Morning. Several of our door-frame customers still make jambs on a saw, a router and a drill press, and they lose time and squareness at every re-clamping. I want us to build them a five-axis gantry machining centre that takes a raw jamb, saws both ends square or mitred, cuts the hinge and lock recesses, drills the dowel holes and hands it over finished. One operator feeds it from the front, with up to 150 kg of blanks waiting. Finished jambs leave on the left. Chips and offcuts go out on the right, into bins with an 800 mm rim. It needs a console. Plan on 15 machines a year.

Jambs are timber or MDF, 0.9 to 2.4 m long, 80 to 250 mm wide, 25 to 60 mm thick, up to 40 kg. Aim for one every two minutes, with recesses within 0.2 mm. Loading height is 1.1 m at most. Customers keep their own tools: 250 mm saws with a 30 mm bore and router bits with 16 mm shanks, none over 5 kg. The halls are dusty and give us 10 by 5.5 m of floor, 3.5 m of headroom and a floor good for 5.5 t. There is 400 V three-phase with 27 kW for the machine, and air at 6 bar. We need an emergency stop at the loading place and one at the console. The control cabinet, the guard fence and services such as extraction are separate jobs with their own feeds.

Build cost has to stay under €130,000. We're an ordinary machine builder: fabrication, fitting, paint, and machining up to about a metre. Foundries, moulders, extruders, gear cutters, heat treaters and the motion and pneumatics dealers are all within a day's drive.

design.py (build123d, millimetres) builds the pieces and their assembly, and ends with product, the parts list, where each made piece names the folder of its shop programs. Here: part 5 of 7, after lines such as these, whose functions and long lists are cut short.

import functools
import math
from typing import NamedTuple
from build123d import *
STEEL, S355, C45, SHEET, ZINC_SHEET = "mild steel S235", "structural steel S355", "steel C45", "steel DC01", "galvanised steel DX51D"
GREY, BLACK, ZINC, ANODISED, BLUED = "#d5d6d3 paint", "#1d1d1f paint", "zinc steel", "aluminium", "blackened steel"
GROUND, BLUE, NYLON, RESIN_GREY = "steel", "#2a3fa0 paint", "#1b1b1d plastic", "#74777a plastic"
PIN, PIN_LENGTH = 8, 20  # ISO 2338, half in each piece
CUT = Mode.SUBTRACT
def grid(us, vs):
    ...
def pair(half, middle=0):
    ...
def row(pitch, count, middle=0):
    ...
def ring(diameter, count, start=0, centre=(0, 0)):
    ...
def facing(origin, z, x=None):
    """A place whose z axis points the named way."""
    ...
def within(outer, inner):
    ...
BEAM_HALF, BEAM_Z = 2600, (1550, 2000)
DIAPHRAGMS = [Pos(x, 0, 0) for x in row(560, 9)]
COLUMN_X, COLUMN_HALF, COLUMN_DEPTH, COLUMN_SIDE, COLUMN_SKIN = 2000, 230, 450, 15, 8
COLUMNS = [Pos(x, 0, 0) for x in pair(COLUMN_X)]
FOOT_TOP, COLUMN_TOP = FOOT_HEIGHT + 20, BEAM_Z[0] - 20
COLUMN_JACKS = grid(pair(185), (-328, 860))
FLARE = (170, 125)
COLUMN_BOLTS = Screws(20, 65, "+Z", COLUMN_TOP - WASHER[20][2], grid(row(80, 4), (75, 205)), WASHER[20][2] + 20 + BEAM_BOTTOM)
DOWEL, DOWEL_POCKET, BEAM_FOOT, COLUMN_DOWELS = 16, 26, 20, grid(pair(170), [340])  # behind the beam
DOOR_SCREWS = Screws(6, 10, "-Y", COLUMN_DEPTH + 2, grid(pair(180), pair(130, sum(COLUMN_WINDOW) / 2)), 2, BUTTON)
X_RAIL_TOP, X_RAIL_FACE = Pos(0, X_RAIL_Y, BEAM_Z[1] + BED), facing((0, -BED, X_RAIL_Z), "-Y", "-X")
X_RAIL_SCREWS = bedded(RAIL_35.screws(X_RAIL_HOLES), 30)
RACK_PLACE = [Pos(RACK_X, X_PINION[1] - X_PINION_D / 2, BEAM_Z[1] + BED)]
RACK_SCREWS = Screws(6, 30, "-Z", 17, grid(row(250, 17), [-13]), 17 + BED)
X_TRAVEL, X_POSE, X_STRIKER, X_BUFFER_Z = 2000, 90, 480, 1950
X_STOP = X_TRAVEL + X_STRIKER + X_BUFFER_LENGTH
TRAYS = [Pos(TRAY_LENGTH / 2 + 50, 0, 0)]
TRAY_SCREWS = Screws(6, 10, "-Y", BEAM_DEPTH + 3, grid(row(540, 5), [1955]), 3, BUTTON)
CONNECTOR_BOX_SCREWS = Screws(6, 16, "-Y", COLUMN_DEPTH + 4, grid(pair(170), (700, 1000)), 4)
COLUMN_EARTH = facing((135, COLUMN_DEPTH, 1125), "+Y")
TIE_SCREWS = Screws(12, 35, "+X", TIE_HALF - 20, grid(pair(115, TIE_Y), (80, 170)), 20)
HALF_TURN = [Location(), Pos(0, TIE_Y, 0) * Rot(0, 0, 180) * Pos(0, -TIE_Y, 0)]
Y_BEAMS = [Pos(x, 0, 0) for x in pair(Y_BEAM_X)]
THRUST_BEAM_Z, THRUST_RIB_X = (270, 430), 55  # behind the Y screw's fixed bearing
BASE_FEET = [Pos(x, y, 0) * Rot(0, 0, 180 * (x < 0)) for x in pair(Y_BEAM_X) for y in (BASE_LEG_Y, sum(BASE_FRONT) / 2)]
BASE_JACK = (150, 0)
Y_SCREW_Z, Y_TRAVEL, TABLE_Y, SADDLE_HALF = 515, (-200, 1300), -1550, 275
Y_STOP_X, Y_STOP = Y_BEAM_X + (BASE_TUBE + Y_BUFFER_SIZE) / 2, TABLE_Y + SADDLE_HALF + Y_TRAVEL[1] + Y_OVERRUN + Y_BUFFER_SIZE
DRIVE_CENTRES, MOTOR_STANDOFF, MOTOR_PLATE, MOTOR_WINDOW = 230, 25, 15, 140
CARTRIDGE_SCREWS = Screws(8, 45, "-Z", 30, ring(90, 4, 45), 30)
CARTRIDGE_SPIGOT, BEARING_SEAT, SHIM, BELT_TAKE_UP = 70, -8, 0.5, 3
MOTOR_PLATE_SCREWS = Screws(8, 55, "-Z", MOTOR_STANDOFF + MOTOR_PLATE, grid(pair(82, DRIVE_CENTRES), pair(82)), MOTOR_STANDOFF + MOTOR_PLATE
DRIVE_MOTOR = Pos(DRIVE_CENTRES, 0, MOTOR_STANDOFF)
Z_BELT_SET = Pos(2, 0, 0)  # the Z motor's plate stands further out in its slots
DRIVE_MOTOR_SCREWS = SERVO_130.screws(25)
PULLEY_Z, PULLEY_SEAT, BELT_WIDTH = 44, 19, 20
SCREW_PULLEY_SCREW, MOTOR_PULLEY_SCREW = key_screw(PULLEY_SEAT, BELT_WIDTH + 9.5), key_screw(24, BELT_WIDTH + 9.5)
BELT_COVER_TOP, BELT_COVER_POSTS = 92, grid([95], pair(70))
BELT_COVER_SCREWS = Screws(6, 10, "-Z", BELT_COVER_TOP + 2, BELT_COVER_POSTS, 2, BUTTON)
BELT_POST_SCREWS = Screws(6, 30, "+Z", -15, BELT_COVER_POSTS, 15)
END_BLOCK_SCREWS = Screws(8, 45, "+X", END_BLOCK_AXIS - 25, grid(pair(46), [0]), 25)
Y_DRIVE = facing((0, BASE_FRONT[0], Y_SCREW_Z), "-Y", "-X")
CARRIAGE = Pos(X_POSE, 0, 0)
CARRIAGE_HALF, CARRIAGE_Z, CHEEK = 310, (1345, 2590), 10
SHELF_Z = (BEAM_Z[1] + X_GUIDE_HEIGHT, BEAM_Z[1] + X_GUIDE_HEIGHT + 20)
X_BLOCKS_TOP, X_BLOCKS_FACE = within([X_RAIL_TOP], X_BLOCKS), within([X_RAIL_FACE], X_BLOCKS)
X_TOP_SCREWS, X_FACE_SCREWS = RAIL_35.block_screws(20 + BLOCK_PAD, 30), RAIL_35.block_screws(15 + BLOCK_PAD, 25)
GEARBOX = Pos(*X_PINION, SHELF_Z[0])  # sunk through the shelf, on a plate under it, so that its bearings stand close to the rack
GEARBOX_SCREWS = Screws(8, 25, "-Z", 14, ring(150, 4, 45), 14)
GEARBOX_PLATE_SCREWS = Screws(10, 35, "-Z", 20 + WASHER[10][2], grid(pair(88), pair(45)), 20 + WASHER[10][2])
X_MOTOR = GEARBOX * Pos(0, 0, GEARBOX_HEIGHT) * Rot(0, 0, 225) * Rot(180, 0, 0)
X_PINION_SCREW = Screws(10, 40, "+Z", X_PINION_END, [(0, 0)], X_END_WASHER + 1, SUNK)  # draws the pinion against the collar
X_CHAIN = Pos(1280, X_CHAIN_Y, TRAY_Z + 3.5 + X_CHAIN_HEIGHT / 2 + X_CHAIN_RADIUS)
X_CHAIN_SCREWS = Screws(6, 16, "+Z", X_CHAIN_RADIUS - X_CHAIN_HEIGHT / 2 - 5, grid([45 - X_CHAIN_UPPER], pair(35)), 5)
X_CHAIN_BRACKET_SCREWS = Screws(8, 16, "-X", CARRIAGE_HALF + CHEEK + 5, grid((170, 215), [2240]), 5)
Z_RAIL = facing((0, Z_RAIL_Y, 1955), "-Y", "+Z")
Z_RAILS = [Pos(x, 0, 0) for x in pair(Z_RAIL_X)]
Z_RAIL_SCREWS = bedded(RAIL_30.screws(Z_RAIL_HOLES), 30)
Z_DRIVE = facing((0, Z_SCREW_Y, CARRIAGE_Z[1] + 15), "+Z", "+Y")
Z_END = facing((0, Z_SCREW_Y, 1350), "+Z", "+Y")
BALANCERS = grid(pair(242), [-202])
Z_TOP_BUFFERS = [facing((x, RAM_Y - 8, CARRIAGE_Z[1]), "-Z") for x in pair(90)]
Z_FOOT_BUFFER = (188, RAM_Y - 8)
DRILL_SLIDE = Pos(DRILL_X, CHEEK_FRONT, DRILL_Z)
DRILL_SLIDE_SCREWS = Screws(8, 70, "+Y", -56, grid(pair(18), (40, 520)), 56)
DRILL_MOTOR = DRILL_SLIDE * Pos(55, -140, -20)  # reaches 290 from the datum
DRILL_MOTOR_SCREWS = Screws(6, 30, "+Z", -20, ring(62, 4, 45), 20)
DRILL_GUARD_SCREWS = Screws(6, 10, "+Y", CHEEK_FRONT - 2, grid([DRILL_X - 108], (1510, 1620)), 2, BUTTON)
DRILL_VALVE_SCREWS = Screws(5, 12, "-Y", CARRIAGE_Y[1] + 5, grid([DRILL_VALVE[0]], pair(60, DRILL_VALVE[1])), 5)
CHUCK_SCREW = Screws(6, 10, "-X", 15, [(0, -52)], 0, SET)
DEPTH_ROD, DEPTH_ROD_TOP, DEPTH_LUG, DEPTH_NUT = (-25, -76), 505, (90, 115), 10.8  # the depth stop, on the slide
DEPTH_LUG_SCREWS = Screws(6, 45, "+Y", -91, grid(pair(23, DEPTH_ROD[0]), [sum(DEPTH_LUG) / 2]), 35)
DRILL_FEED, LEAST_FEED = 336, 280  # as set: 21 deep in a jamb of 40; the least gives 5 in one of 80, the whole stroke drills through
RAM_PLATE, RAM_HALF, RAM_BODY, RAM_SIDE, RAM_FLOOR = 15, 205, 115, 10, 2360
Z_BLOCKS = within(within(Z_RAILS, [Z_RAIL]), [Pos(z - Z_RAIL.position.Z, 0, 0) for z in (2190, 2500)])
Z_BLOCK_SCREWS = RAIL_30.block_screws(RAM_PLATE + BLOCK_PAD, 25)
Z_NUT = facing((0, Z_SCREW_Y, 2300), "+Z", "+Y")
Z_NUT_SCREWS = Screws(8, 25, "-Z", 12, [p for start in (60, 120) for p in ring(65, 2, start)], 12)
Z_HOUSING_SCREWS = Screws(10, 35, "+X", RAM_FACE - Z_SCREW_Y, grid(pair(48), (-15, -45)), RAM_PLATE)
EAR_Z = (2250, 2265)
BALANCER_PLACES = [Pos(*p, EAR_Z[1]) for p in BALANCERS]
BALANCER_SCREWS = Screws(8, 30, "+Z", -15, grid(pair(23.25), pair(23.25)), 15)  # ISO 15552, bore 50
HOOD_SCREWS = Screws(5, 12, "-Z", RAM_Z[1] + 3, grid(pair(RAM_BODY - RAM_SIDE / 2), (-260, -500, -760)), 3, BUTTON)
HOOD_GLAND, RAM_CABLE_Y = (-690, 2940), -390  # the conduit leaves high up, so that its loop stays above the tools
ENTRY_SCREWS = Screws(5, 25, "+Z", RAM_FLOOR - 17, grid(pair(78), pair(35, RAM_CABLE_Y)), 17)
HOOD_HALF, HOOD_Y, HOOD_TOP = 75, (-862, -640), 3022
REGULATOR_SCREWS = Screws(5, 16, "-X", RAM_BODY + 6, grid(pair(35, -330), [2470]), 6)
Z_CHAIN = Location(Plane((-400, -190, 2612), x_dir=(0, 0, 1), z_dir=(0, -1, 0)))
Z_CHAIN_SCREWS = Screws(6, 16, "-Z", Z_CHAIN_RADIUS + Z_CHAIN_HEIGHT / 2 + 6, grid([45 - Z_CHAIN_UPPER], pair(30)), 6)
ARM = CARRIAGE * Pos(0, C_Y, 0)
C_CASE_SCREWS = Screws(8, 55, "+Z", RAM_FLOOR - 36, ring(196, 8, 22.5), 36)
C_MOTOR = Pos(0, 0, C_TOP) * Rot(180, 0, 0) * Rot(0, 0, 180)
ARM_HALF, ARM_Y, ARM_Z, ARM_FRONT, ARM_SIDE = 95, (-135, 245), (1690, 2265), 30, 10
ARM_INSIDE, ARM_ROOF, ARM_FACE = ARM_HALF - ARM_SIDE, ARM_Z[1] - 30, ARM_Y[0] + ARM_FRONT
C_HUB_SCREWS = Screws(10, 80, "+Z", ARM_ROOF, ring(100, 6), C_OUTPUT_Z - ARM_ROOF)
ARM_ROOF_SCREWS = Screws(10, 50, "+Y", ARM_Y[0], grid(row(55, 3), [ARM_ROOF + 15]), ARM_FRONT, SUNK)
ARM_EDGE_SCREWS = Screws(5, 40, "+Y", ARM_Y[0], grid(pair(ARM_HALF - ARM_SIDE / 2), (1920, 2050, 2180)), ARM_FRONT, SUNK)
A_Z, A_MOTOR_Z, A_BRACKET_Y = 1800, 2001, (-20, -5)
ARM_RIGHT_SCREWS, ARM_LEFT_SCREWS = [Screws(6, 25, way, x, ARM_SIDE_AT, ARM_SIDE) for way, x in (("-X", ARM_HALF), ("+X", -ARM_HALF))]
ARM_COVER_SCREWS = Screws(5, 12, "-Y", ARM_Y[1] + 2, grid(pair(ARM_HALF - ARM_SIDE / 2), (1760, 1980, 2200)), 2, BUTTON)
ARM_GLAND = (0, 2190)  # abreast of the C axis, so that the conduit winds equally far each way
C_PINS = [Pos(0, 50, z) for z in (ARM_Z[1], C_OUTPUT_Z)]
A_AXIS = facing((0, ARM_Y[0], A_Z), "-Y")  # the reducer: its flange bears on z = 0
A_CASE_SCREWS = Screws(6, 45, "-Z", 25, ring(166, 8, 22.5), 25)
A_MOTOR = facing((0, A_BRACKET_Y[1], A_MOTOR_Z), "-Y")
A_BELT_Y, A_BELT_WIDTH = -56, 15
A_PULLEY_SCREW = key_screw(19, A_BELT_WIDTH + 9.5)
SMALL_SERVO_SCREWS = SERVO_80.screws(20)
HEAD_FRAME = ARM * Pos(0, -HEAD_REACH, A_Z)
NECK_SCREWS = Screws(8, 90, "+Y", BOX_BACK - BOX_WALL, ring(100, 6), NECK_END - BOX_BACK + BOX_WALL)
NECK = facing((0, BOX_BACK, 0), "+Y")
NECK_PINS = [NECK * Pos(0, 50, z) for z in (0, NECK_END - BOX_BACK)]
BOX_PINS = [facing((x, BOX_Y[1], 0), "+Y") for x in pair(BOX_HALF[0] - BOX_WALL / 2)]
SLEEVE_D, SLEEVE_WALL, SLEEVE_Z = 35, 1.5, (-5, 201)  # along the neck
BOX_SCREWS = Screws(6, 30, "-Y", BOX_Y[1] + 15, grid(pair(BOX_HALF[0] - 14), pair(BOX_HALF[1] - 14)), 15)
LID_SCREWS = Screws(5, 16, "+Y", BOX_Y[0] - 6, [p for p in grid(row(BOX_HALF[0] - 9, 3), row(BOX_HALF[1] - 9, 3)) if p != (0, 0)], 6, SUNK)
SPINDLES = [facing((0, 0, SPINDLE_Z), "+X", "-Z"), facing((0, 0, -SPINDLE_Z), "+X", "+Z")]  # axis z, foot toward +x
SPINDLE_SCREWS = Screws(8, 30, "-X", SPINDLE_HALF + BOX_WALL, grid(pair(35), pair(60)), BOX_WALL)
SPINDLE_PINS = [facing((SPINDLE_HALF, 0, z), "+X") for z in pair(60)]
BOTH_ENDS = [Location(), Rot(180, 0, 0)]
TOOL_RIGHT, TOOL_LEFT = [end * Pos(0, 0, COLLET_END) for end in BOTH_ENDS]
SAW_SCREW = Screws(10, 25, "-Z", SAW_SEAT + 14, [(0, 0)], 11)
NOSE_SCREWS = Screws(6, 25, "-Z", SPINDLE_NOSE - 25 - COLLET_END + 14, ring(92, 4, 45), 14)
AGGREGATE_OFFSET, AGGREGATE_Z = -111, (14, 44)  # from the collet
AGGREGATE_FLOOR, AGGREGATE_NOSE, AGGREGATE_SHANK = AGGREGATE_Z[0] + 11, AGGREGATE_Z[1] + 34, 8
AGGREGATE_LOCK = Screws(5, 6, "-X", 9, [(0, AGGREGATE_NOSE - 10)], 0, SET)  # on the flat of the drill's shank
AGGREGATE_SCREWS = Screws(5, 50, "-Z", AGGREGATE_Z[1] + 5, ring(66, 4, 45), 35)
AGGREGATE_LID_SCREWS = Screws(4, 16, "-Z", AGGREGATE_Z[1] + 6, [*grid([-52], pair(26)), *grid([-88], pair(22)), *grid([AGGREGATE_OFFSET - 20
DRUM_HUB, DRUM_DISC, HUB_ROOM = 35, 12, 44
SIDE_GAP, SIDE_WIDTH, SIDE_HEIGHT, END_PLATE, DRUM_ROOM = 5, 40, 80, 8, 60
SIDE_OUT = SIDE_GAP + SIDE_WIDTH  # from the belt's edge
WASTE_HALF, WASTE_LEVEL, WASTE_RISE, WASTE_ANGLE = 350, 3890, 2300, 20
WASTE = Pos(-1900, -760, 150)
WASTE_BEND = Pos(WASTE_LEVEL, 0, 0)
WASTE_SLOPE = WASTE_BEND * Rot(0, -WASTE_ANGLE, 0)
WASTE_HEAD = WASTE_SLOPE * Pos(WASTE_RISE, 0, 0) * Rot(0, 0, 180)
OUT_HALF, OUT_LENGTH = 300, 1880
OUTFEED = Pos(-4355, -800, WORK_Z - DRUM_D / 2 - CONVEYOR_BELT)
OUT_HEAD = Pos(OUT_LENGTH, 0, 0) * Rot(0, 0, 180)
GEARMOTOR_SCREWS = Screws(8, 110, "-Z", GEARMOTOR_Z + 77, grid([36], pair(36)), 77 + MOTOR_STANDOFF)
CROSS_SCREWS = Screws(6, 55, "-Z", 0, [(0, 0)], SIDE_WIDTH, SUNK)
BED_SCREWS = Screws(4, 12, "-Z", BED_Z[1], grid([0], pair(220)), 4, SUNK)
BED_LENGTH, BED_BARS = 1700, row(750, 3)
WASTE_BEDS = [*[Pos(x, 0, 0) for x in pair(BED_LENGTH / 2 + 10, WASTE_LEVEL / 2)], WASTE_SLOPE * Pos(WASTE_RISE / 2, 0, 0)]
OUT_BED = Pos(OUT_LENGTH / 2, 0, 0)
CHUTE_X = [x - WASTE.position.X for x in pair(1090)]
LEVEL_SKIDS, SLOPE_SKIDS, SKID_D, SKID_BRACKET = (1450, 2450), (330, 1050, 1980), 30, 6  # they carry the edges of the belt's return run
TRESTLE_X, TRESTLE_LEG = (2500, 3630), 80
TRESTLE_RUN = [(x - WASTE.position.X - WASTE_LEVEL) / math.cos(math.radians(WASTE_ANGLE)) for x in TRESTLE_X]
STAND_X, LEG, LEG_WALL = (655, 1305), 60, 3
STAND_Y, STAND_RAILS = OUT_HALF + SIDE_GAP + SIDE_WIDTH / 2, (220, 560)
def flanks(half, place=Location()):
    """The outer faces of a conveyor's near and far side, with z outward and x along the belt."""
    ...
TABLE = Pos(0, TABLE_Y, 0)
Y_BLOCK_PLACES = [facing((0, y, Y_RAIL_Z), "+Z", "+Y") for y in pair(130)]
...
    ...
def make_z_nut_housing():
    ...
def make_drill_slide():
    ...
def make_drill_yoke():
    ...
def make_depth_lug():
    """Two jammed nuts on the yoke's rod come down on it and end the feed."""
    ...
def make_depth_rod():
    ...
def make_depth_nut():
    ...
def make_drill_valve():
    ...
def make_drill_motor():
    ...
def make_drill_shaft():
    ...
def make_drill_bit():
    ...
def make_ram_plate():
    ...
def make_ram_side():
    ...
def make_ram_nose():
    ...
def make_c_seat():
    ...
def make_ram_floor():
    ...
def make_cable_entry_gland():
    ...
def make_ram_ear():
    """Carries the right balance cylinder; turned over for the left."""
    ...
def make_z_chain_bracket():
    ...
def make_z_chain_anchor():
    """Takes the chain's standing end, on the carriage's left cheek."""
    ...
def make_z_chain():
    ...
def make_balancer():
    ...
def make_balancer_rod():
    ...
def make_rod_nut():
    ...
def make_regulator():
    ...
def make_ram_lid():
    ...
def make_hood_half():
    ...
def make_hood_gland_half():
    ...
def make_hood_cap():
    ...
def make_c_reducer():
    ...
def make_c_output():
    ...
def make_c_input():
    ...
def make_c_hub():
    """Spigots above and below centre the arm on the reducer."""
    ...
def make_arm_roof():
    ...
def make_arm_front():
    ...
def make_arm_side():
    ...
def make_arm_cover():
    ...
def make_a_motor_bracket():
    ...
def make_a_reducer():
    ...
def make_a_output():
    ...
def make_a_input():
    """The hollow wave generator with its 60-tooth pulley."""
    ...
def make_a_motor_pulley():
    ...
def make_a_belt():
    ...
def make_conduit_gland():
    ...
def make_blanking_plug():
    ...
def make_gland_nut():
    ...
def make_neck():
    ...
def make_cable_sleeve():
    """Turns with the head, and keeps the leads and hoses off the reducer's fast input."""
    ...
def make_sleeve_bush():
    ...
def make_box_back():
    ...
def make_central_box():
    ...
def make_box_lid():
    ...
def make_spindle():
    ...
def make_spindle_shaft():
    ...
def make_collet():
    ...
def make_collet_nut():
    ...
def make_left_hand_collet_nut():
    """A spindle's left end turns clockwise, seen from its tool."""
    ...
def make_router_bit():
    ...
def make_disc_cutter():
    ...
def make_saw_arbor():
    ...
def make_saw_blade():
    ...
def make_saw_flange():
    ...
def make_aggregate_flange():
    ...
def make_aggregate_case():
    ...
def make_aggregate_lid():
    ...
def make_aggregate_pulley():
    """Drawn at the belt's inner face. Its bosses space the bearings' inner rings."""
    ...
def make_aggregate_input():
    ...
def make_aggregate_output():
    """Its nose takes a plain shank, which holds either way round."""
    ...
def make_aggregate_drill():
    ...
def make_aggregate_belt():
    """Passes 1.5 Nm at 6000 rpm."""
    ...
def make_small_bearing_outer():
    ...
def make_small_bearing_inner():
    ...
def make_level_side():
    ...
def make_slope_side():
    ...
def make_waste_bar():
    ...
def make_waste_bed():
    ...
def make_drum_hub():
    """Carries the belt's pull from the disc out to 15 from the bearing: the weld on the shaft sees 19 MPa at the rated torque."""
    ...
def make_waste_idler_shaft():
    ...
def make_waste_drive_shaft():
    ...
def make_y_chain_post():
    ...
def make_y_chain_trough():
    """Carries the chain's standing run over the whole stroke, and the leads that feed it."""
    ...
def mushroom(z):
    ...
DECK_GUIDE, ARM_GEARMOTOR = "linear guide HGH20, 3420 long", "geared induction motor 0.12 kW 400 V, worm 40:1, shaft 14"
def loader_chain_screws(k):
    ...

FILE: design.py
@bought(ARM_GEARMOTOR, GROUND, 300)
def make_arm_gearbox_shaft():
    with BuildPart() as part:
        rod("Z", ARM_SHAFT, (-SIDE_WIDTH / 2 - 17, 30))
        rod("Z", 44, (30, 46))
        key_on(ARM_SHAFT, (-SIDE_WIDTH / 2 - 15, -5))
    return part.part


@bought("endless polyurethane belt 30 x 4", "#8d9b8a rubber", 620)
def make_arm_belt():
    return belt_loop([(0, 0, ARM_PULLEY_D / 2), (ARM_ENDS[1] - ARM_ENDS[0], 0, ARM_PULLEY_D / 2)], ARM_BELT, pair(ARM_BELT_HALF))


def loader_chain(k):
    return energy_chain(SMALL_CHAIN_RADIUS, SMALL_CHAIN_HEIGHT, 60, LOADER_CHAIN_UPPER[k], LOADER_CHAIN_UPPER[k], 46, loader_chain_screws(k))


@bought("energy chain 25 x 60, radius 52, 1000 long", NYLON, 800)
def make_loader_chain():
    return loader_chain(0)


@bought("energy chain 25 x 60, radius 52, 1960 long", NYLON, 1500)
def make_long_loader_chain():
    return loader_chain(2)


# ---- Console


@made(STEEL, GREY)
def make_console_base():
    with BuildPart() as part:
        prism("Z", rectangle(pair(CONSOLE_HALF), (CONSOLE_TOE, CONSOLE_HEEL), 4), CONSOLE_BASE)
        prism("Z", rectangle(pair(150), (-120, 180), 30), CONSOLE_BASE, CUT)
        bore("Z", 8, CONSOLE_BASE, CASTORS)
    return part.part


@made(SHEET, GREY)
def make_console_side():
    with BuildPart() as part:
        prism("X", [(CONSOLE_TOE, CONSOLE_BASE[1]), (CONSOLE_HEEL, CONSOLE_BASE[1]), (CONSOLE_HEEL, 170, 10), (90, 250, 90), (60, SHELF - 40, 60), (HEAD_Y[1], SHELF + 20, 30), (HEAD_Y[1], HEAD_Z[1]),
                    (HEAD_Y[0], HEAD_Z[1], 6), (HEAD_Y[0], SHELF), (CONSOLE_WAIST, SHELF)], pair(CONSOLE_SHEET / 2))
    return part.part


FRONT_LENGTH = math.hypot(CONSOLE_WAIST - CONSOLE_TOE, SHELF - CONSOLE_BASE[1])
CONSOLE_FRONT = Pos(0, CONSOLE_TOE, CONSOLE_BASE[1]) * Rot(-math.degrees(math.asin((CONSOLE_WAIST - CONSOLE_TOE) / FRONT_LENGTH)), 0, 0)


@made(SHEET, GREY)
def make_console_front():
    with BuildPart() as part:
        block(CONSOLE_INSIDE, (0, CONSOLE_SHEET), (1, round(FRONT_LENGTH) - 1))
        prism("Y", rectangle(pair(CONSOLE_HALF - 45), (175, 845), 10), (0, CONSOLE_SHEET), CUT)
    return part.part


@made(SHEET, GREY)
def make_console_shelf():
    with BuildPart() as part:
        folded("X", [(-300, SHELF + 22), (-300, SHELF), (HEAD_Y[0], SHELF)], CONSOLE_SHEET, pair(CONSOLE_HALF + 70))
    return part.part


@made(SHEET, GREY)
def make_console_head():
    with BuildPart() as part:
        folded("X", [(HEAD_Y[1], HEAD_Z[1]), (HEAD_Y[0], HEAD_Z[1]), (HEAD_Y[0], HEAD_Z[0]), (HEAD_Y[1], HEAD_Z[0])], CONSOLE_SHEET, CONSOLE_INSIDE)
        sunk_rods(BUTTONS, 22.5, 0, -10)
        bore("Y", 45, pair(10, HEAD_Y[0]), [(0, MONITOR_Z)])  # the monitor's cables
        bore("Z", 25.5, pair(10, HEAD_Z[0]), [CONSOLE_CABLE])
        clear(MONITOR_SCREWS)
        tap(PANEL_SCREWS, through=CONSOLE_SHEET)
        tap(COMPUTER_SCREWS, through=CONSOLE_SHEET)
        tap(TERMINAL_SCREWS, through=CONSOLE_SHEET)
    return part.part


@made(STEEL, GREY)
def make_console_rail():
    with BuildPart() as part:
        block(CONSOLE_INSIDE, (HEAD_Y[1] - 6, HEAD_Y[1]), pair(15))
        tap(REAR_DOOR_SCREWS._replace(at=grid(pair(220), [0])), through=6)
    return part.part


@made(SHEET, GREY)
def make_console_door():
    span = (HEAD_Y[1], REAR_DOOR_SCREWS.seat)
    with BuildPart() as part:
        prism("Y", rectangle(pair(CONSOLE_HALF), HEAD_Z, 6), span)
        for x, z in grid(pair(110), [*row(16, 4, 1290), *row(16, 4, 1590)]):
            prism("Y", rectangle(pair(70, x), pair(3, z), 2), span, CUT)  # vents
        clear(REAR_DOOR_SCREWS)
    return part.part


@made(SHEET, "#2c3038 paint")
def make_button_panel():
    with BuildPart() as part:
        prism("Y", rectangle(pair(230), pair(60, PANEL_Z), 6), (PANEL_SCREWS.seat, HEAD_Y[0]))
        sunk_rods(BUTTONS, 22.5, 0, -2)
        clear(PANEL_SCREWS)
    return part.part


def button(cap):
    with BuildPart() as part:
        turned(cap)
        rod("Z", 30, (0, 3))
        stud(22, 0, -16, 1.5)
        rod("Z", 19, (-45, -16))  # contact block
    return part.part


PUSH_CAP = [(0, 0), (14, 0), (14, 8), (12, 11), (0, 11)]


@bought("illuminated push button 22 mm, white, 24 V", "#f2f2ee plastic", 40)
def make_white_button():
    return button(PUSH_CAP)


@bought("illuminated push button 22 mm, amber, 24 V", "#e08a3c plastic", 40)
def make_amber_button():
    return button(PUSH_CAP)


@bought("illuminated push button 22 mm, green, 24 V", "#2b8a6e plastic", 40)
def make_green_button():
    return button(PUSH_CAP)


@bought("emergency stop button 22 mm, two channels", "#c0281e plastic", 70)
def make_stop_button():
    return button(mushroom(0))


@bought("button nut M22 x 1.5", NYLON, 4)
def make_button_nut():
    return ring_nut(22, 33, 7)


@bought("cable gland M25", NYLON, 18)
def make_console_gland():
    with BuildPart() as part:
        prism("Z", ring(37, 6), (0, 6))
        rod("Z", 30, (6, 28))
        stud(25, 0, -12, 1.5)
        bore("Z", 16.5, (-12, 28))
    return part.part


@bought("gland locknut M25 x 1.5", NYLON, 4)
def make_console_gland_nut():
    return ring_nut(25, 37, 6)


MONITOR = "21.5 inch monitor 24 V 25 W, VESA 100"


@bought(MONITOR, NYLON, 3300)
def make_monitor():
    with BuildPart() as part:
        prism("Y", rectangle(pair(260), pair(158, MONITOR_Z), 8), (HEAD_Y[0] - 35, HEAD_Y[0]))
        block(pair(240), (HEAD_Y[0] - 35, HEAD_Y[0] - 31), pair(136, MONITOR_Z + 4), CUT)
        tap(MONITOR_SCREWS)
    return part.part


@bought(MONITOR, "#86aee0 plastic", 900)
def make_screen():
    with BuildPart() as part:
        block(pair(240), (HEAD_Y[0] - 34, HEAD_Y[0] - 31), pair(136, MONITOR_Z + 4))
    return part.part


@bought("fanless industrial computer 24 V 40 W with fieldbus master", "#3a3a3c paint", 1800)
def make_computer():
    back = HEAD_Y[0] + CONSOLE_SHEET
    with BuildPart() as part:
        block(pair(92, 140), (back, COMPUTER_SCREWS.seat), pair(16, FIXING_Z))
        block(pair(76, 140), (back, back + 55), pair(80, 1420))
        for x in row(14, 10, 140):
            block(pair(2, x), (back, back + 70), pair(80, 1420))
        clear(COMPUTER_SCREWS)
    return part.part


@bought("terminal strip with 24 V 4 A fuse, earth terminal and button inputs", "#8a8c8f plastic", 380)
def make_terminal_strip():
    back = HEAD_Y[0] + CONSOLE_SHEET
    with BuildPart() as part:
        block(pair(80, -120), (back, TERMINAL_SCREWS.seat), pair(16, FIXING_Z))
        block(pair(64, -120), (back, back + 45), (FIXING_Z - 16, FIXING_Z + 44))
        clear(TERMINAL_SCREWS)
    return part.part


@bought("wireless keyboard", NYLON, 600)
def make_keyboard():
    with BuildPart() as part:
        prism("Z", rectangle(pair(220), pair(70), 6), (0, 14))
        with Locations((0, 0, 16)):
            with GridLocations(30, 25, 14, 5):
                Box(25, 20, 6)
    return part.part


@bought("swivel castor 50 with brake and M8 stud", "#3a3a3c plastic", 160)
def make_castor():
    with BuildPart() as part:
        rod("X", 52, pair(11), [(0, 26)])
        prism("Y", [(-16, 22), (16, 22), (16, 64), (-16, 64)], pair(14))
        rod("Z", 42, (62, CONSOLE_BASE[0]))
        stud(8, CONSOLE_BASE[1] + 4, CONSOLE_BASE[0])
    return part.part


if __name__ == "__main__":
    machine = Unit("frame")
    column = Unit("frame", COLUMNS, "column", travel=500)
    base = Unit("frame", aside="base", travel=700)
    beam = Unit("frame", aside="beam", travel=500)
    flare_angle = math.degrees(math.atan2(FLARE[1] - 4, FLARE[0] - 4))
    flare_plate = Pos(COLUMN_HALF + FLARE[0] / 2 + 2, COLUMN_DEPTH / 2, COLUMN_TOP - FLARE[1] / 2 - 2) * Rot(0, -flare_angle, 0)
    flare_gussets = [Pos(COLUMN_HALF, y, COLUMN_TOP) for y in (COLUMN_SKIN / 2, COLUMN_DEPTH - COLUMN_SKIN / 2)]
    other_hand = [Pos(0, COLUMN_DEPTH / 2, 0) * Rot(0, 0, 180) * Pos(0, -COLUMN_DEPTH / 2, 0)]
    column_head = Pos(0, 0, COLUMN_TOP + 10)
    column_top = Unit("frame", COLUMNS)
    carriage = Unit("carriage", [CARRIAGE])
    carriage_weldment = Unit("carriage", [CARRIAGE], "carriage", way="-Y", travel=450)
    x_gearbox = Unit("X pinion", [CARRIAGE * GEARBOX], "X gearbox", travel=600)
    drill_slide = Unit("drill unit", [CARRIAGE * DRILL_SLIDE])
    z_drive = Unit("carriage", [CARRIAGE * Z_DRIVE])
    z_motor = Unit("carriage", [CARRIAGE * Z_DRIVE * Z_BELT_SET], "Z motor", travel=350)
    z_cover = Unit("carriage", [CARRIAGE * Z_DRIVE], "Z belt cover")
    ram = Unit("ram", [CARRIAGE])
    ram_weldment = Unit("ram", [CARRIAGE], "ram", way="-Y", travel=300)
    hood = Unit("ram", [CARRIAGE], "hood", travel=250)
    swivel = Unit("arm", [ARM])
    arm = Unit("arm", [ARM], "arm", way="-Z", travel=100)
    head = Unit("head", [HEAD_FRAME])
    head_box = Unit("head", [HEAD_FRAME], "head", way="-Y", travel=200)
    noses = Unit("head", within([HEAD_FRAME], within(SPINDLES, [TOOL_LEFT, TOOL_RIGHT])))
    nose_body = lambda i, k: "upper spindle" if i < 3 else "lower spindle"
    upper_left, upper_right, lower_left, lower_right = [Unit("head", [frame]) for frame in noses.frames]
    turned_over = lambda z: [Pos(0, 0, z), Pos(0, 0, z) * Rot(0, 180, 0)]
    pulleys = [Pos(0, 0, PULLEY_Z), Pos(DRIVE_CENTRES, 0, PULLEY_Z)]
    thrust_bearings = [Pos(0, 0, BEARING_SEAT + z) for z in (0, 15)]
    skirts = [Pos(0, 0, BELT_COVER_TOP / 2 + 2) * turn for turn in BOTH_ENDS]
    a_pulley = facing((0, A_BELT_Y, A_MOTOR_Z), "+Y")
    aggregate = Unit("aggregate", [lower_left.frames[0] * Pos(AGGREGATE_OFFSET, 0, 0)])
    aggregate_shaft = Unit("aggregate", aggregate.frames, "aggregate shaft", travel=80)
    inner_bearing, outer_bearing = [[Pos(0, 0, z)] for z in (AGGREGATE_FLOOR - 8, AGGREGATE_Z[1])]
    half_in = lambda places: within(places, [Pos(0, 0, -PIN_LENGTH / 2)])
    head_up = lambda places: half_in(within(places, [Rot(180, 0, 0)]))
    hood_middle = Pos(0, sum(HOOD_Y) / 2, 0)
    waste = Unit("frame", [WASTE], "waste conveyor", way="+X", travel=4400)
    waste_in_place = Unit("frame", [WASTE])
    waste_drums = Unit("waste drum {}", [WASTE * place for place in (Location(), WASTE_BEND, WASTE_HEAD)], "waste drum", waste)
    trestle = Unit("frame", aside="trestle", way="+X", travel=2000)
    outfeed_stand = Unit("frame", [Pos(OUTFEED.position.X, OUTFEED.position.Y, 0)], "outfeed stand", way="-X", travel=500)
    stand_head = Unit("frame", [OUTFEED], into=outfeed_stand)
    outfeed = Unit("shuttle", [OUTFEED], "outfeed")
    outfeed_in_place = Unit("frame", [OUTFEED])
    outfeed_drums = Unit("outfeed drum {}", [OUTFEED, OUTFEED * OUT_HEAD], "outfeed drum", outfeed)
    waste_ends, outfeed_ends = [Unit(conveyor.body, [frame * side for end in (Location(), head_end) for side in flanks(half, end)], into=conveyor)
                                for frame, head_end, half, conveyor in ((WASTE, WASTE_HEAD, WASTE_HALF, waste), (OUTFEED, OUT_HEAD, OUT_HALF, outfeed))]
    halved = WASTE * WASTE_BEND * Rot(0, -WASTE_ANGLE / 2, 0)
    waste_bends = Unit("frame", [flanks(WASTE_HALF, halved * turn)[0] for turn in (Location(), Rot(0, 0, 180))], into=waste)
    waste_drive = Unit("frame", [flanks(WASTE_HALF, WASTE * WASTE_HEAD)[1]])
    outfeed_drive = Unit("shuttle", [flanks(OUT_HALF, OUTFEED)[1]])
    waste_bars = [place * Pos(x, 0, 0) for place in WASTE_BEDS for x in BED_BARS]
    outfeed_bars = [OUT_BED * Pos(x, 0, 0) for x in BED_BARS]
    chutes = [flanks(WASTE_HALF, Pos(x, 0, 0) * turn)[0] for turn in (Location(), Rot(0, 0, 180)) for x in CHUTE_X]
    skid_places = [*[Pos(x, 0, 0) for x in LEVEL_SKIDS], *[WASTE_SLOPE * Pos(run, 0, 0) for run in SLOPE_SKIDS]]
    skids_in_place = Unit("frame", [flanks(WASTE_HALF, WASTE * place * turn)[0] for place in skid_places for turn in (Location(), Rot(0, 0, 180))])
    skids = Unit("frame", skids_in_place.frames, "skid", travel=80)
    trestle_y = pair(WASTE_HALF + SIDE_OUT + TRESTLE_LEG / 2, WASTE.position.Y)
    trestle_legs = [[Pos(x, y, 0) for y in trestle_y] for x in TRESTLE_X]
    trestle_seats = [[flanks(WASTE_HALF, WASTE_SLOPE * Pos(run, 0, 0))[k] for run in TRESTLE_RUN] for k in (0, 1)]
    stand_y = pair(STAND_Y)
    stand_legs = [Pos(*p) for p in grid(STAND_X, stand_y)]
    stand_feet = [Pos(x, y, 0) * Rot(0, 0, 180 * (y < 0)) for x, y in grid(STAND_X, stand_y)]
    disc_places = lambda half: [Pos(0, y, 0) for y in pair(half - DRUM_DISC)]
    hub_places = lambda half: [facing((0, side * (half - DRUM_DISC), 0), way) for side, way in ((-1, "-Y"), (1, "+Y"))]
    gearmotor_spacers = [Pos(*p, END_PLATE) for p in GEARMOTOR_SCREWS.at]
    y_drive = Unit("frame", [Y_DRIVE])
    y_screw = Unit("Y screw", aside="Y screw", path=[(0, 120, 0), (0, 0, 300)])
    y_motor = Unit("frame", [Y_DRIVE], "Y motor", travel=350)
    y_cover = Unit("frame", [Y_DRIVE], "Y belt cover")
    table = Unit("table", [TABLE])
    table_weldment = Unit("table", [TABLE], "table")
    bench = Unit("bench {}", BENCHES)
    bench_body = Unit("bench {}", BENCHES, "bench", travel=200)
    bench_bar = Unit("bench {}", BENCHES, "support bar", travel=350)
    y_blocks = within(Y_BEAMS, Y_BLOCK_PLACES)
    screw_covers = [facing((0, ends[0], Y_SCREW_Z), way) for ends, way in zip(SCREW_COVERS, ("+Y", "-Y"))]
    flaps = [Pos(0, FLAP_Y, 0) * Rot(0, 0, turn) for turn in (180, 0)]
    rear_stand = Unit("frame", aside="loader's rear stand", way="-Y", travel=500)
    front_frame = Unit("frame", aside="loader's front frame", way="-Y", travel=1600)
    deck_weldment = Unit("deck", aside="deck", way="-Y", travel=150)
    deck = Unit("deck")
    left_post = Unit("frame", LOADER_POSTS[:1])
    pivots = Unit("deck", PIVOTS)
    belt_arm = Unit("belt arm {}", BELT_ARMS)
    arm_body = Unit("belt arm {}", BELT_ARMS, "belt arm", travel=150)
    idler = Unit("idler {}", within(BELT_ARMS, [IDLER]), "idler", arm_body, "+X", 120)
    console_body = Unit("frame", [CONSOLE], "console", travel=300)
    console = Unit("frame", [CONSOLE])
    idler_bearings = [end * Pos(0, 0, 9) for end in BOTH_ENDS]
    button_nuts = [place * Pos(0, 0, -2 - CONSOLE_SHEET) for place in BUTTONS]

    assembly = Compound(children=[
        # Columns
        *column.put(make_column_foot),  # Column foot
        *column.put(make_column_side, [Pos(COLUMN_SIDE / 2 - COLUMN_HALF, 0, 0)], weld=["Column foot"]),  # Column side
        *column.put(make_column_front, way="-Y", weld=["Column foot", "Column side"]),  # Column front
        *column.put(make_column_rib, [Pos(0, 0, z) for z in (760, 1100)], "+Y", 500, weld=["Column side", "Column front"]),  # Column rib
        *column.put(make_column_back, way="+Y", weld=["Column foot", "Column side"]),  # Column back
        *column.put(make_column_side, [Pos(COLUMN_HALF - COLUMN_SIDE / 2, 0, 0)], "+X", weld=["Column foot", "Column front", "Column back"]),  # Column side
        *column.put(make_column_head, [column_head], only=[0], weld=["Column side", "Column front", "Column back"]),  # Column head
        *column.put(make_column_head, [column_head * Rot(0, 180, 0)], only=[1], weld=["Column side", "Column front", "Column back"]),  # Column head
        *column.put(make_flare_gusset, flare_gussets, "+X", 200, only=[0], weld=["Column side", "Column head"]),  # Flare gusset
        *column.put(make_flare_gusset, within(other_hand, flare_gussets), "-X", 200, only=[1], weld=["Column side", "Column head"]),  # Flare gusset
        *column.put(make_flare_plate, [flare_plate], (0.6, 0, -0.8), only=[0], weld=["Flare gusset"]),  # Flare plate
        *column.put(make_flare_plate, within(other_hand, [flare_plate]), (-0.6, 0, -0.8), only=[1], weld=["Flare gusset"]),  # Flare plate
        *column.put(make_column_dowel, [Pos(*p, BEAM_Z[0] - 20) for p in COLUMN_DOWELS], travel=50, press=["Column head"]),  # Column dowel
        *column.put(make_levelling_screw, [Pos(*p) for p in COLUMN_JACKS], "-Z"),  # Levelling screw
        # Base
        *base.put(make_base_tie),  # Base tie
        *base.put(make_tie_flange, HALF_TURN, weld=["Base tie"], travel=250),  # Tie flange
        *base.put(make_base_rear_post, Y_BEAMS, weld=["Base tie"]),  # Base rear post
        *base.put(make_y_screw_post, weld=["Base tie"]),  # Y screw post
        *base.put(make_y_chain_post, weld=["Base tie"]),  # Y chain post
        *base.put(make_y_chain_trough, weld=["Y chain post"]),  # Y chain trough
        *base.put(make_y_beam, Y_BEAMS, weld=["Base rear post"]),  # Y beam
        *base.put(make_y_beam_cap, Y_BEAMS, "+Y", weld=["Y beam"]),  # Y beam cap
        *base.put(make_y_rail_seat, Y_BEAMS, weld=["Y beam"]),  # Y rail seat
        *base.put(make_y_stop, [Pos(x, 0, 0) for x in pair(Y_STOP_X)], travel=300, weld=["Y beam"]),  # Y stop
        *base.put(make_base_leg, Y_BEAMS, "-Z", weld=["Y beam"]),  # Base leg
        *base.put(make_base_cross_tube, way="-Y", weld=["Base leg"]),  # Base cross tube
        *base.put(make_thrust_beam, way="-Y", travel=200, weld=["Y beam"]),  # Thrust beam
        *base.put(make_thrust_rib, [Pos(x, 0, 0) for x in pair(THRUST_RIB_X)], weld=["Thrust beam"]),  # Thrust rib
        *base.put(make_base_front, way="-Y", weld=["Y beam", "Thrust beam", "Thrust rib"]),  # Base front
        *base.put(make_base_foot, BASE_FEET, "-Z", weld=["Base leg", "Base front"]),  # Base foot
        *base.put(make_levelling_screw, within(BASE_FEET, [Pos(*BASE_JACK)]), "-Z"),  # Levelling screw
        *machine.screw(TIE_SCREWS, HALF_TURN[:1]),  # Cap screw M12x35
        *machine.screw(TIE_SCREWS, HALF_TURN[1:]),  # Cap screw M12x35
        # Beam
        *beam.put(make_beam_bottom),  # Beam bottom
        *beam.put(make_beam_nut_plate, COLUMNS, weld=["Beam bottom"]),  # Beam nut plate
        *beam.put(make_beam_face, way="-Y", weld=["Beam bottom"]),  # Beam face
        *beam.put(make_beam_diaphragm, DIAPHRAGMS, "+Y", 300, weld=["Beam bottom", "Beam face"]),  # Beam diaphragm
        *beam.put(make_beam_top, weld=["Beam face", "Beam diaphragm"]),  # Beam top
        *beam.put(make_beam_back, way="+Y", weld=["Beam bottom", "Beam top"]),  # Beam back
        *beam.put(make_beam_foot, COLUMNS, "+Y", weld=["Beam back"]),  # Beam foot
        *beam.put(make_beam_cap, [Pos(x, 0, 0) for x in pair(BEAM_HALF - 4)], "+Y", 300, weld=["Beam face", "Beam back"]),  # Beam cap
        *beam.put(make_x_stop, [Pos(x, 0, X_BUFFER_Z) for x in pair(X_STOP + 10)], "-Y", weld=["Beam face"]),  # X stop
        *column_top.put(make_column_washer, [Pos(*p, COLUMN_BOLTS.seat) for p in COLUMN_BOLTS.at], path=[(0, 0, -130), (0, 500, 0)]),  # Column washer
        *column_top.screw(COLUMN_BOLTS, path=[(0, 0, -130), (0, 500, 0)]),  # Cap screw M20x65
        *column_top.put(make_dowel_potting, [Pos(*p, BEAM_Z[0]) for p in COLUMN_DOWELS], "poured", glue=["Beam foot", "Column dowel"]),  # Dowel potting
        *column_top.put(make_column_door, way="+Y"),  # Column door
        *column_top.screw(DOOR_SCREWS),  # Button screw M6x10
        *column_top.put(make_connector_box, way="+Y", only=[1]),  # Connector box
        *column_top.screw(CONNECTOR_BOX_SCREWS, only=[1]),  # Cap screw M6x16
        *column_top.put(make_earth_stud, [COLUMN_EARTH], "+Y", 30),  # Earth stud
        *machine.put(make_x_buffer, [facing((X_STOP, -26, X_BUFFER_Z), "-X")], "-X"),  # X buffer
        *machine.put(make_x_buffer, [facing((-X_STOP, -26, X_BUFFER_Z), "+X")], "+X"),  # X buffer
        *machine.put(make_chain_tray, TRAYS, "+Y"),  # Chain tray
        *machine.screw(TRAY_SCREWS, TRAYS),  # Button screw M6x10
        # X axis
        *machine.put(make_x_rail_bed, [X_RAIL_TOP, X_RAIL_FACE], "poured", glue=["Beam top", "Beam face"]),  # X rail bed
        *machine.put(make_x_rack_bed, RACK_PLACE, "poured", glue=["Beam top"]),  # X rack bed
        *machine.put(make_x_rail, [X_RAIL_TOP]),  # X rail
        *machine.put(make_x_block, within([CARRIAGE], X_BLOCKS_TOP), body="carriage", together=True),  # X block
        *machine.screw(X_RAIL_SCREWS, [X_RAIL_TOP], under=("X block", (200, 0, 0))),  # Cap screw M8x30
        *machine.put(make_x_rail, [X_RAIL_FACE], "-Y"),  # X rail
        *machine.put(make_x_block, within([CARRIAGE], X_BLOCKS_FACE), body="carriage", together=True),  # X block
        *machine.screw(X_RAIL_SCREWS, [X_RAIL_FACE], under=("X block", (200, 0, 0))),  # Cap screw M8x30
        *machine.put(make_x_rack, RACK_PLACE),  # X rack
        *machine.screw(RACK_SCREWS, RACK_PLACE),  # Cap screw M6x30
        *carriage.put(make_x_block_pad, X_BLOCKS_TOP + X_BLOCKS_FACE, "poured"),  # X block pad
        *carriage_weldment.put(make_carriage_plate),  # Carriage plate
        *carriage_weldment.put(make_z_rail_seat, Z_RAILS, "-Y", weld=["Carriage plate"]),  # Z rail seat
        *carriage_weldment.put(make_x_striker, way="+Y", weld=["Carriage plate"]),  # X striker
        *carriage_weldment.put(make_carriage_shelf, way="+Y", weld=["Carriage plate"]),  # Carriage shelf
        *carriage_weldment.put(make_carriage_cheek, [Pos(x, 0, 0) for x in pair(CARRIAGE_HALF + CHEEK / 2)], "-Y", 450, weld=["Carriage plate", "Carriage shelf"]),  # Carriage cheek
        *carriage_weldment.put(make_carriage_roof, weld=["Carriage plate", "Carriage cheek"]),  # Carriage roof
        *carriage_weldment.put(make_carriage_foot, turned_over(CARRIAGE_Z[0] - 7.5), "-Z", weld=["Carriage plate", "Carriage cheek"]),  # Carriage foot
        *carriage_weldment.put(make_drill_bracket, way="-Y", weld=["Carriage cheek"]),  # Drill bracket

        *carriage_weldment.put(make_z_chain_anchor, way="-X", weld=["Carriage cheek"]),  # Z chain anchor
        *carriage.screw(X_TOP_SCREWS, X_BLOCKS_TOP),  # Cap screw M8x30
        *carriage.screw(X_FACE_SCREWS, X_BLOCKS_FACE),  # Cap screw M8x25
        *carriage.put(make_gearbox_plate, [GEARBOX], path=[(0, 170, 0), (0, 0, 600)]),  # Gearbox plate
        *carriage.put(make_washer, [GEARBOX * Pos(*p, SHELF_Z[1] - SHELF_Z[0]) for p in GEARBOX_PLATE_SCREWS.at], travel=40),  # Washer
        *carriage.screw(GEARBOX_PLATE_SCREWS, [GEARBOX]),  # Cap screw M10x35
        *x_gearbox.put(make_gearbox, body="carriage"),  # Gearbox
        *x_gearbox.put(make_gearbox_output, together=True),  # Gearbox output
        *x_gearbox.put(make_gearbox_input, [Rot(0, 0, 225)], body="X rotor", together=True),  # Gearbox input
        *x_gearbox.put(make_x_pinion, way="-Z", travel=60),  # X pinion
        *x_gearbox.put(make_x_end_washer, way="-Z", travel=30),  # X end washer
        *x_gearbox.screw(X_PINION_SCREW),  # Countersunk screw M10x40
        *carriage.screw(GEARBOX_SCREWS, [GEARBOX]),  # Cap screw M8x25
        *carriage.put(make_servo, [X_MOTOR]),  # Servo
        *carriage.put(make_servo_shaft, [X_MOTOR], body="X rotor", together=True),  # Servo shaft
        *carriage.screw(DRIVE_MOTOR_SCREWS, [X_MOTOR]),  # Cap screw M8x25
        *carriage.put(make_x_chain_bracket, way="+Y", travel=300),  # X chain bracket
        *carriage.screw(X_CHAIN_BRACKET_SCREWS),  # Cap screw M8x16
        *carriage.put(make_x_chain, [X_CHAIN], "+X", 200),  # X chain
        *carriage.screw(X_CHAIN_SCREWS, [X_CHAIN]),  # Cap screw M6x16
        # Z axis
        *carriage.put(make_z_rail_bed, within(Z_RAILS, [Z_RAIL]), "poured", glue=["Z rail seat"]),  # Z rail bed
        *carriage.put(make_z_rail, within(Z_RAILS, [Z_RAIL]), "-Y"),  # Z rail
        *carriage.put(make_z_block, Z_BLOCKS, body="ram", together=True),  # Z block
        *carriage.screw(Z_RAIL_SCREWS, within(Z_RAILS, [Z_RAIL]), under=("Z block", (0, 0, -600))),  # Cap screw M8x30
        *carriage.put(make_buffer, Z_TOP_BUFFERS, "-Z", 30),  # Buffer
        *carriage.put(make_buffer, [Pos(side * Z_FOOT_BUFFER[0], Z_FOOT_BUFFER[1], CARRIAGE_Z[0]) for side in (-1, 1)]),  # Buffer
        *z_drive.put(make_bearing_cartridge),  # Bearing cartridge
        *z_drive.put(make_shaft_seal, way="-Z", travel=30, press=["Bearing cartridge"]),  # Shaft seal
        *z_drive.put(make_z_screw, path=[(0, 0, -120), (-250, 0, 0)], body="Z screw"),  # Z screw
        *z_drive.put(make_z_nut, [Z_DRIVE.inverse() * Z_NUT], body="ram", together=True),  # Z nut
        *z_drive.put(make_thrust_bearing_outer, thrust_bearings[:1]),  # Thrust bearing outer
        *z_drive.put(make_thrust_bearing_inner, thrust_bearings[:1], body="Z screw", together=True),  # Thrust bearing inner
        *z_drive.put(make_thrust_bearing_outer, thrust_bearings[1:]),  # Thrust bearing outer
        *z_drive.put(make_thrust_bearing_inner, thrust_bearings[1:], body="Z screw", together=True),  # Thrust bearing inner
        *z_drive.put(make_cartridge_shim),  # Cartridge shim
        *z_drive.put(make_cartridge_cap),  # Cartridge cap
        *z_drive.screw(CARTRIDGE_SCREWS),  # Cap screw M8x45
        *z_drive.put(make_locknut, [Pos(0, 0, 22)], body="Z screw"),  # Locknut
        *ram.put(make_z_nut_housing, [Z_NUT], "-Z", 1050),  # Z nut housing
        *ram.screw(Z_NUT_SCREWS, [Z_NUT]),  # Cap screw M8x25
        *carriage.put(make_end_bearing_outer, [Z_END * Pos(0, 0, -7)], "-Z", 60),  # End bearing outer
        *carriage.put(make_end_bearing_inner, [Z_END * Pos(0, 0, -7)], body="Z screw", together=True, press=["Z screw"]),  # End bearing inner
        *carriage.put(make_end_bearing_block, [Z_END], "-Z", 60),  # End bearing block
        *carriage.screw(END_BLOCK_SCREWS, [Z_END]),  # Cap screw M8x45
        *z_drive.put(make_motor_spacer, [Pos(*p) for p in MOTOR_PLATE_SCREWS.at]),  # Motor spacer
        *z_motor.put(make_motor_plate),  # Motor plate
        *z_motor.put(make_brake_servo, [DRIVE_MOTOR], "-Z"),  # Brake servo
        *z_motor.put(make_brake_servo_shaft, [DRIVE_MOTOR], body="Z rotor", together=True),  # Brake servo shaft
        *z_motor.screw(DRIVE_MOTOR_SCREWS, [DRIVE_MOTOR]),  # Cap screw M8x25
        *z_drive.screw(MOTOR_PLATE_SCREWS),  # Cap screw M8x55
        *z_drive.put(make_z_screw_pulley, pulleys[:1], body="Z screw"),  # Z screw pulley
        *z_drive.screw(SCREW_PULLEY_SCREW, pulleys[:1], body="Z screw"),  # Set screw M6x10
        *z_drive.put(make_z_motor_pulley, [Z_BELT_SET * pulleys[1]], body="Z rotor"),  # Z motor pulley
        *z_drive.screw(MOTOR_PULLEY_SCREW, [Z_BELT_SET * pulleys[1]], body="Z rotor"),  # Set screw M6x10
        *z_drive.put(make_z_belt, pulleys[:1], way=None),  # Z belt
        *z_drive.put(make_cover_post, [Pos(*p) for p in BELT_COVER_POSTS]),  # Cover post
        *z_drive.screw(BELT_POST_SCREWS),  # Cap screw M6x30
        *z_cover.put(make_belt_cover_lid),  # Belt cover lid
        *z_cover.put(make_belt_cover_skirt, skirts[:1], "-Z", weld=["Belt cover lid"]),  # Belt cover skirt
        *z_cover.put(make_belt_cover_skirt, skirts[1:], "-Z", weld=["Belt cover lid"]),  # Belt cover skirt
        *z_drive.screw(BELT_COVER_SCREWS),  # Button screw M6x10
        # Ram
        *ram.put(make_block_pad, Z_BLOCKS, "poured"),  # Block pad
        *ram_weldment.put(make_ram_plate),  # Ram plate
        *ram_weldment.put(make_ram_side, [Pos(x, 0, 0) for x in pair(RAM_BODY - RAM_SIDE / 2)], "-Y", weld=["Ram plate"]),  # Ram side
        *ram_weldment.put(make_ram_floor, way="-Z", travel=300, weld=["Ram plate", "Ram side"]),  # Ram floor
        *ram_weldment.put(make_c_seat, way="-Z", weld=["Ram side", "Ram floor"]),  # C seat
        *ram_weldment.put(make_ram_nose, way="-Y", weld=["Ram side"]),  # Ram nose
        *ram_weldment.put(make_ram_ear, turned_over(sum(EAR_Z) / 2), "-Y", weld=["Ram plate", "Ram side"]),  # Ram ear
        *ram_weldment.put(make_z_chain_bracket, way="-X", weld=["Ram side"]),  # Z chain bracket
        *ram.screw(Z_BLOCK_SCREWS, Z_BLOCKS),  # Cap screw M8x25
        *ram.screw(Z_HOUSING_SCREWS, [Z_NUT]),  # Cap screw M10x35
        *ram.put(make_balancer, BALANCER_PLACES, travel=1100),  # Balancer
        *ram.put(make_balancer_rod, BALANCER_PLACES, body="carriage", together=True),  # Balancer rod
        *ram.screw(BALANCER_SCREWS, BALANCER_PLACES),  # Cap screw M8x30
        *carriage.put(make_rod_nut, [Pos(*p, CARRIAGE_Z[0] - 15) for p in BALANCERS], "-Z", 40),  # Rod nut
        *ram.put(make_regulator, way="+X", travel=60),  # Regulator
        *ram.screw(REGULATOR_SCREWS),  # Cap screw M5x16
        *ram.put(make_z_chain, [Z_CHAIN], "-X", 200),  # Z chain
        *ram.screw(Z_CHAIN_SCREWS, [Z_CHAIN]),  # Cap screw M6x16
        # Drill unit
        *carriage.put(make_drill_slide, [DRILL_SLIDE], "-Y"),  # Drill slide
        *carriage.put(make_drill_yoke, [DRILL_SLIDE], body="drill unit", together=True),  # Drill yoke
        *carriage.screw(DRILL_SLIDE_SCREWS, [DRILL_SLIDE]),  # Cap screw M8x70
        *drill_slide.put(make_depth_lug, way="-Y", body="carriage"),  # Depth lug
        *drill_slide.screw(DEPTH_LUG_SCREWS, body="carriage"),  # Cap screw M6x45
        *drill_slide.put(make_depth_rod, [Pos(*DEPTH_ROD, DEPTH_ROD_TOP)], travel=700),  # Depth rod
        *drill_slide.put(make_depth_nut, [Pos(*DEPTH_ROD, -40 - DEPTH_NUT)], "-Z", 30),  # Depth nut
        *drill_slide.put(make_depth_nut, [Pos(*DEPTH_ROD, DEPTH_LUG[1] + DRILL_FEED)], body="depth stop"),  # Depth nut
        *drill_slide.put(make_depth_nut, [Pos(*DEPTH_ROD, DEPTH_LUG[1] + DRILL_FEED + DEPTH_NUT)], body="depth lock"),  # Depth nut
        *carriage.put(make_drill_motor, [DRILL_MOTOR], body="drill unit"),  # Drill motor
        *carriage.put(make_drill_shaft, [DRILL_MOTOR], body="drill", together=True),  # Drill shaft
        *carriage.screw(DRILL_MOTOR_SCREWS, [DRILL_MOTOR], body="drill unit"),  # Cap screw M6x30
        *carriage.put(make_drill_bit, [DRILL_MOTOR], "-Z", 60, body="drill"),  # Drill bit
        *carriage.screw(CHUCK_SCREW, [DRILL_MOTOR], body="drill"),  # Set screw M6x10
        *carriage.put(make_drill_valve, way="+Y", travel=350),  # Drill valve
        *carriage.screw(DRILL_VALVE_SCREWS),  # Cap screw M5x12
        *carriage.put(make_drill_guard, way="-Y", travel=250),  # Drill guard
        *carriage.screw(DRILL_GUARD_SCREWS),  # Button screw M6x10
        # C axis
        *swivel.put(make_c_reducer, way="-Z", body="ram"),  # C reducer
        *swivel.put(make_c_output, together=True),  # C output
        *swivel.put(make_c_input, [Rot(0, 0, 180)], body="C rotor", together=True),  # C input
        *swivel.screw(C_CASE_SCREWS, body="ram"),  # Cap screw M8x55
        *swivel.put(make_small_servo, [C_MOTOR], body="ram"),  # Small servo
        *swivel.put(make_small_servo_shaft, [C_MOTOR], body="C rotor", together=True),  # Small servo shaft
        *swivel.screw(SMALL_SERVO_SCREWS, [C_MOTOR], body="ram"),  # Cap screw M6x20
        *ram.put(make_cable_entry_gland, way="-Z", travel=40),  # Cable entry gland
        *ram.screw(ENTRY_SCREWS),  # Cap screw M5x25
        *hood.put(make_ram_lid),  # Ram lid
        *hood.put(make_hood_half, [hood_middle], weld=["Ram lid"]),  # Hood half
        *hood.put(make_hood_gland_half, [hood_middle * Rot(0, 0, 180)], weld=["Ram lid", "Hood half"]),  # Hood gland half
        *hood.put(make_hood_cap, weld=["Hood half", "Hood gland half"]),  # Hood cap
        *hood.put(make_conduit_gland, [facing((-HOOD_HALF, *HOOD_GLAND), "-X")], "-X", 60),  # Conduit gland
        *hood.put(make_gland_nut, [facing((2 - HOOD_HALF, *HOOD_GLAND), "-X")], path=[(40, 0, 0), (0, 0, -450)]),  # Gland nut
        *ram.screw(HOOD_SCREWS),  # Button screw M5x12
        *arm.put(make_arm_roof),  # Arm roof
        *arm.put(make_arm_front, way="-Y"),  # Arm front
        *arm.screw(ARM_ROOF_SCREWS),  # Countersunk screw M10x50
        *arm.put(make_arm_side, [Pos(x, 0, 0) for x in pair(ARM_HALF - ARM_SIDE / 2)], "+Y", 400),  # Arm side
        *arm.screw(ARM_EDGE_SCREWS),  # Countersunk screw M5x40
        *arm.put(make_a_motor_bracket, way="+Y", travel=300),  # A motor bracket
        *arm.screw(ARM_RIGHT_SCREWS),  # Cap screw M6x25
        *arm.screw(ARM_LEFT_SCREWS),  # Cap screw M6x25
        *arm.put(make_diamond_pin, head_up(C_PINS[:1]), travel=30, press=["Arm roof"]),  # Diamond pin
        *arm.put(make_c_hub, [Pos(0, 0, ARM_Z[1])]),  # C hub
        *arm.put(make_diamond_pin, head_up(C_PINS[1:]), travel=30, press=["C hub"]),  # Diamond pin
        *swivel.screw(C_HUB_SCREWS, path=[(0, 0, -85), (0, 400, 0)]),  # Cap screw M10x80
        # A axis
        *swivel.put(make_a_reducer, [A_AXIS], "-Y"),  # A reducer
        *swivel.put(make_a_output, [A_AXIS], body="head", together=True),  # A output
        *swivel.put(make_a_input, [A_AXIS], body="A input", together=True),  # A input
        *swivel.screw(A_CASE_SCREWS, [A_AXIS]),  # Cap screw M6x45
        *swivel.put(make_small_servo, [A_MOTOR], "+Y", 300),  # Small servo
        *swivel.put(make_small_servo_shaft, [A_MOTOR], body="A rotor", together=True),  # Small servo shaft
        *swivel.screw(SMALL_SERVO_SCREWS, [A_MOTOR], path=[(0, 320, 0), (400, 0, 0)]),  # Cap screw M6x20
        *swivel.put(make_a_motor_pulley, [a_pulley], path=[(0, -38, 0), (0, 0, 110), (0, 400, 0)], body="A rotor"),  # A motor pulley
        *swivel.screw(A_PULLEY_SCREW, [a_pulley], body="A rotor"),  # Set screw M6x10
        *swivel.put(make_a_belt, [facing((0, A_BELT_Y, A_Z), "+Y")], way=None),  # A belt
        *swivel.put(make_conduit_gland, [facing((-ARM_HALF, *ARM_GLAND), "-X")], "-X", 60),  # Conduit gland
        *swivel.put(make_gland_nut, [facing((-ARM_INSIDE, *ARM_GLAND), "-X")], path=[(40, 0, 0), (0, 350, 0)]),  # Gland nut
        *swivel.put(make_blanking_plug, [facing((ARM_HALF, *ARM_GLAND), "+X")], "+X", 40),  # Blanking plug
        *swivel.put(make_gland_nut, [facing((ARM_INSIDE, *ARM_GLAND), "+X")], path=[(-40, 0, 0), (0, 350, 0)]),  # Gland nut
        *swivel.put(make_arm_cover, path=[(0, 20, 0), (0, 0, -600)]),  # Arm cover
        *swivel.screw(ARM_COVER_SCREWS),  # Button screw M5x12
        # Head
        *head_box.put(make_central_box),  # Central box
        *head_box.put(make_pin, half_in([SPINDLES[0] * SPINDLE_PINS[0]]), travel=30, press=["Central box"]),  # Pin
        *head_box.put(make_diamond_pin, half_in([SPINDLES[0] * SPINDLE_PINS[1]]), travel=30, press=["Central box"]),  # Diamond pin
        *head_box.put(make_pin, half_in([SPINDLES[1] * SPINDLE_PINS[0]]), "-Z", 30, press=["Central box"]),  # Pin
        *head_box.put(make_diamond_pin, half_in([SPINDLES[1] * SPINDLE_PINS[1]]), "-Z", 30, press=["Central box"]),  # Diamond pin
        *head_box.put(make_pin, half_in(BOX_PINS[:1]), "+Y", 30, press=["Central box"]),  # Pin
        *head_box.put(make_diamond_pin, head_up([BOX_PINS[1] * Rot(0, 0, 90)]), "+Y", 30, press=["Central box"]),  # Diamond pin
        *head_box.put(make_spindle, SPINDLES[:1]),  # Spindle
        *head_box.put(make_spindle_shaft, SPINDLES[:1], body="upper spindle", together=True),  # Spindle shaft
        *head_box.screw(SPINDLE_SCREWS, SPINDLES[:1]),  # Cap screw M8x30
        *head_box.put(make_spindle, SPINDLES[1:], "-Z"),  # Spindle
        *head_box.put(make_spindle_shaft, SPINDLES[1:], body="lower spindle", together=True),  # Spindle shaft
        *head_box.screw(SPINDLE_SCREWS, SPINDLES[1:]),  # Cap screw M8x30
        *head_box.put(make_box_back, way="+Y"),  # Box back
        *head_box.screw(BOX_SCREWS),  # Cap screw M6x30
        *head_box.put(make_diamond_pin, head_up(NECK_PINS[:1]), "+Y", 30, press=["Box back"]),  # Diamond pin
        *head_box.put(make_neck, [NECK], "+Y"),  # Neck
        *head_box.put(make_diamond_pin, head_up(NECK_PINS[1:]), "+Y", 30, press=["Neck"]),  # Diamond pin
        *head_box.put(make_cable_sleeve, [NECK], "+Y", glue=["Neck"]),  # Cable sleeve
        *head_box.put(make_sleeve_bush, [NECK * Pos(0, 0, SLEEVE_Z[0]) * BOTH_ENDS[1]], "-Y", 250, press=["Cable sleeve"]),  # Sleeve bush
        *head_box.put(make_sleeve_bush, [NECK * Pos(0, 0, SLEEVE_Z[1])], "+Y", 30, press=["Cable sleeve"]),  # Sleeve bush
        *head.screw(NECK_SCREWS),  # Cap screw M8x90
        *head.put(make_box_lid, way="-Y"),  # Box lid
        *head.screw(LID_SCREWS),  # Countersunk screw M5x16
        *noses.put(make_collet, body=nose_body),  # Collet
        *noses.put(make_left_hand_collet_nut, body=nose_body, only=[0, 2]),  # Left hand collet nut
        *noses.put(make_collet_nut, body=nose_body, only=[1, 3]),  # Collet nut
        *upper_right.put(make_router_bit, body="upper spindle", clamp=["Collet"]),  # Router bit
        *upper_left.put(make_disc_cutter, body="upper spindle", clamp=["Collet"]),  # Disc cutter
        *lower_right.put(make_saw_arbor, body="lower spindle", clamp=["Collet"]),  # Saw arbor
        *lower_right.put(make_saw_blade, body="lower spindle"),  # Saw blade
        *lower_right.put(make_saw_flange, body="lower spindle"),  # Saw flange
        *lower_right.screw(SAW_SCREW, body="lower spindle"),  # Cap screw M10x25
        *lower_left.put(make_aggregate_input, body="lower spindle", clamp=["Collet"]),  # Aggregate input
        *lower_left.put(make_aggregate_flange),  # Aggregate flange
        *lower_left.screw(NOSE_SCREWS),  # Cap screw M6x25
        *lower_left.put(make_aggregate_case),  # Aggregate case
        *aggregate_shaft.put(make_aggregate_output),  # Aggregate output
        *aggregate_shaft.put(make_small_bearing_outer, outer_bearing, "-Z", 50, body="head"),  # Small bearing outer
        *aggregate_shaft.put(make_small_bearing_inner, outer_bearing, together=True, press=["Aggregate output"]),  # Small bearing inner
        *aggregate_shaft.put(make_aggregate_pulley, way="-Z", travel=50, press=["Aggregate output"]),  # Aggregate pulley
        *aggregate_shaft.put(make_small_bearing_outer, inner_bearing, "-Z", 50, body="head"),  # Small bearing outer
        *aggregate_shaft.put(make_small_bearing_inner, inner_bearing, together=True, press=["Aggregate output"]),  # Small bearing inner
        *lower_left.put(make_aggregate_pulley, body="lower spindle", press=["Aggregate input"]),  # Aggregate pulley
        *lower_left.put(make_aggregate_belt, way=None),  # Aggregate belt
        *lower_left.put(make_small_bearing_outer, outer_bearing),  # Small bearing outer
        *lower_left.put(make_small_bearing_inner, outer_bearing, body="lower spindle", together=True, press=["Aggregate input"]),  # Small bearing inner
        *lower_left.put(make_aggregate_lid),  # Aggregate lid
        *lower_left.screw(AGGREGATE_SCREWS),  # Cap screw M5x50
        *lower_left.screw(AGGREGATE_LID_SCREWS),  # Cap screw M4x16
        *aggregate.put(make_aggregate_drill, [Pos(0, 0, AGGREGATE_NOSE)]),  # Aggregate drill
        *aggregate.screw(AGGREGATE_LOCK),  # Set screw M5x6
        # Waste conveyor
        *waste.put(make_waste_bar, waste_bars),  # Waste bar
        *waste.put(make_level_side, way="-Y"),  # Level side
        *waste.put(make_level_side, BOTH_ENDS[1:], "+Y"),  # Level side
        *waste.put(make_slope_side, [WASTE_SLOPE], "-Y"),  # Slope side
        *waste.put(make_slope_side, [WASTE_SLOPE * BOTH_ENDS[1]], "+Y"),  # Slope side
        *waste.screw(CROSS_SCREWS, [flanks(WASTE_HALF, bar)[0] for bar in waste_bars]),  # Countersunk screw M6x55
        *waste.screw(CROSS_SCREWS, [flanks(WASTE_HALF, bar)[1] for bar in waste_bars]),  # Countersunk screw M6x55
        *waste.put(make_waste_bed, WASTE_BEDS),  # Waste bed
        *waste.screw(BED_SCREWS, waste_bars[:6]),  # Countersunk screw M4x12
        *waste.screw(BED_SCREWS, waste_bars[6:]),  # Countersunk screw M4x12
        *waste_drums.put(make_waste_idler_shaft, only=[0, 1]),  # Waste idler shaft
        *waste_drums.put(make_waste_drive_shaft, only=[2]),  # Waste drive shaft
        *waste_drums.put(make_drum_hub, hub_places(WASTE_HALF)[:1], "-Y", 250, weld=["Waste idler shaft", "Waste drive shaft"]),  # Drum hub
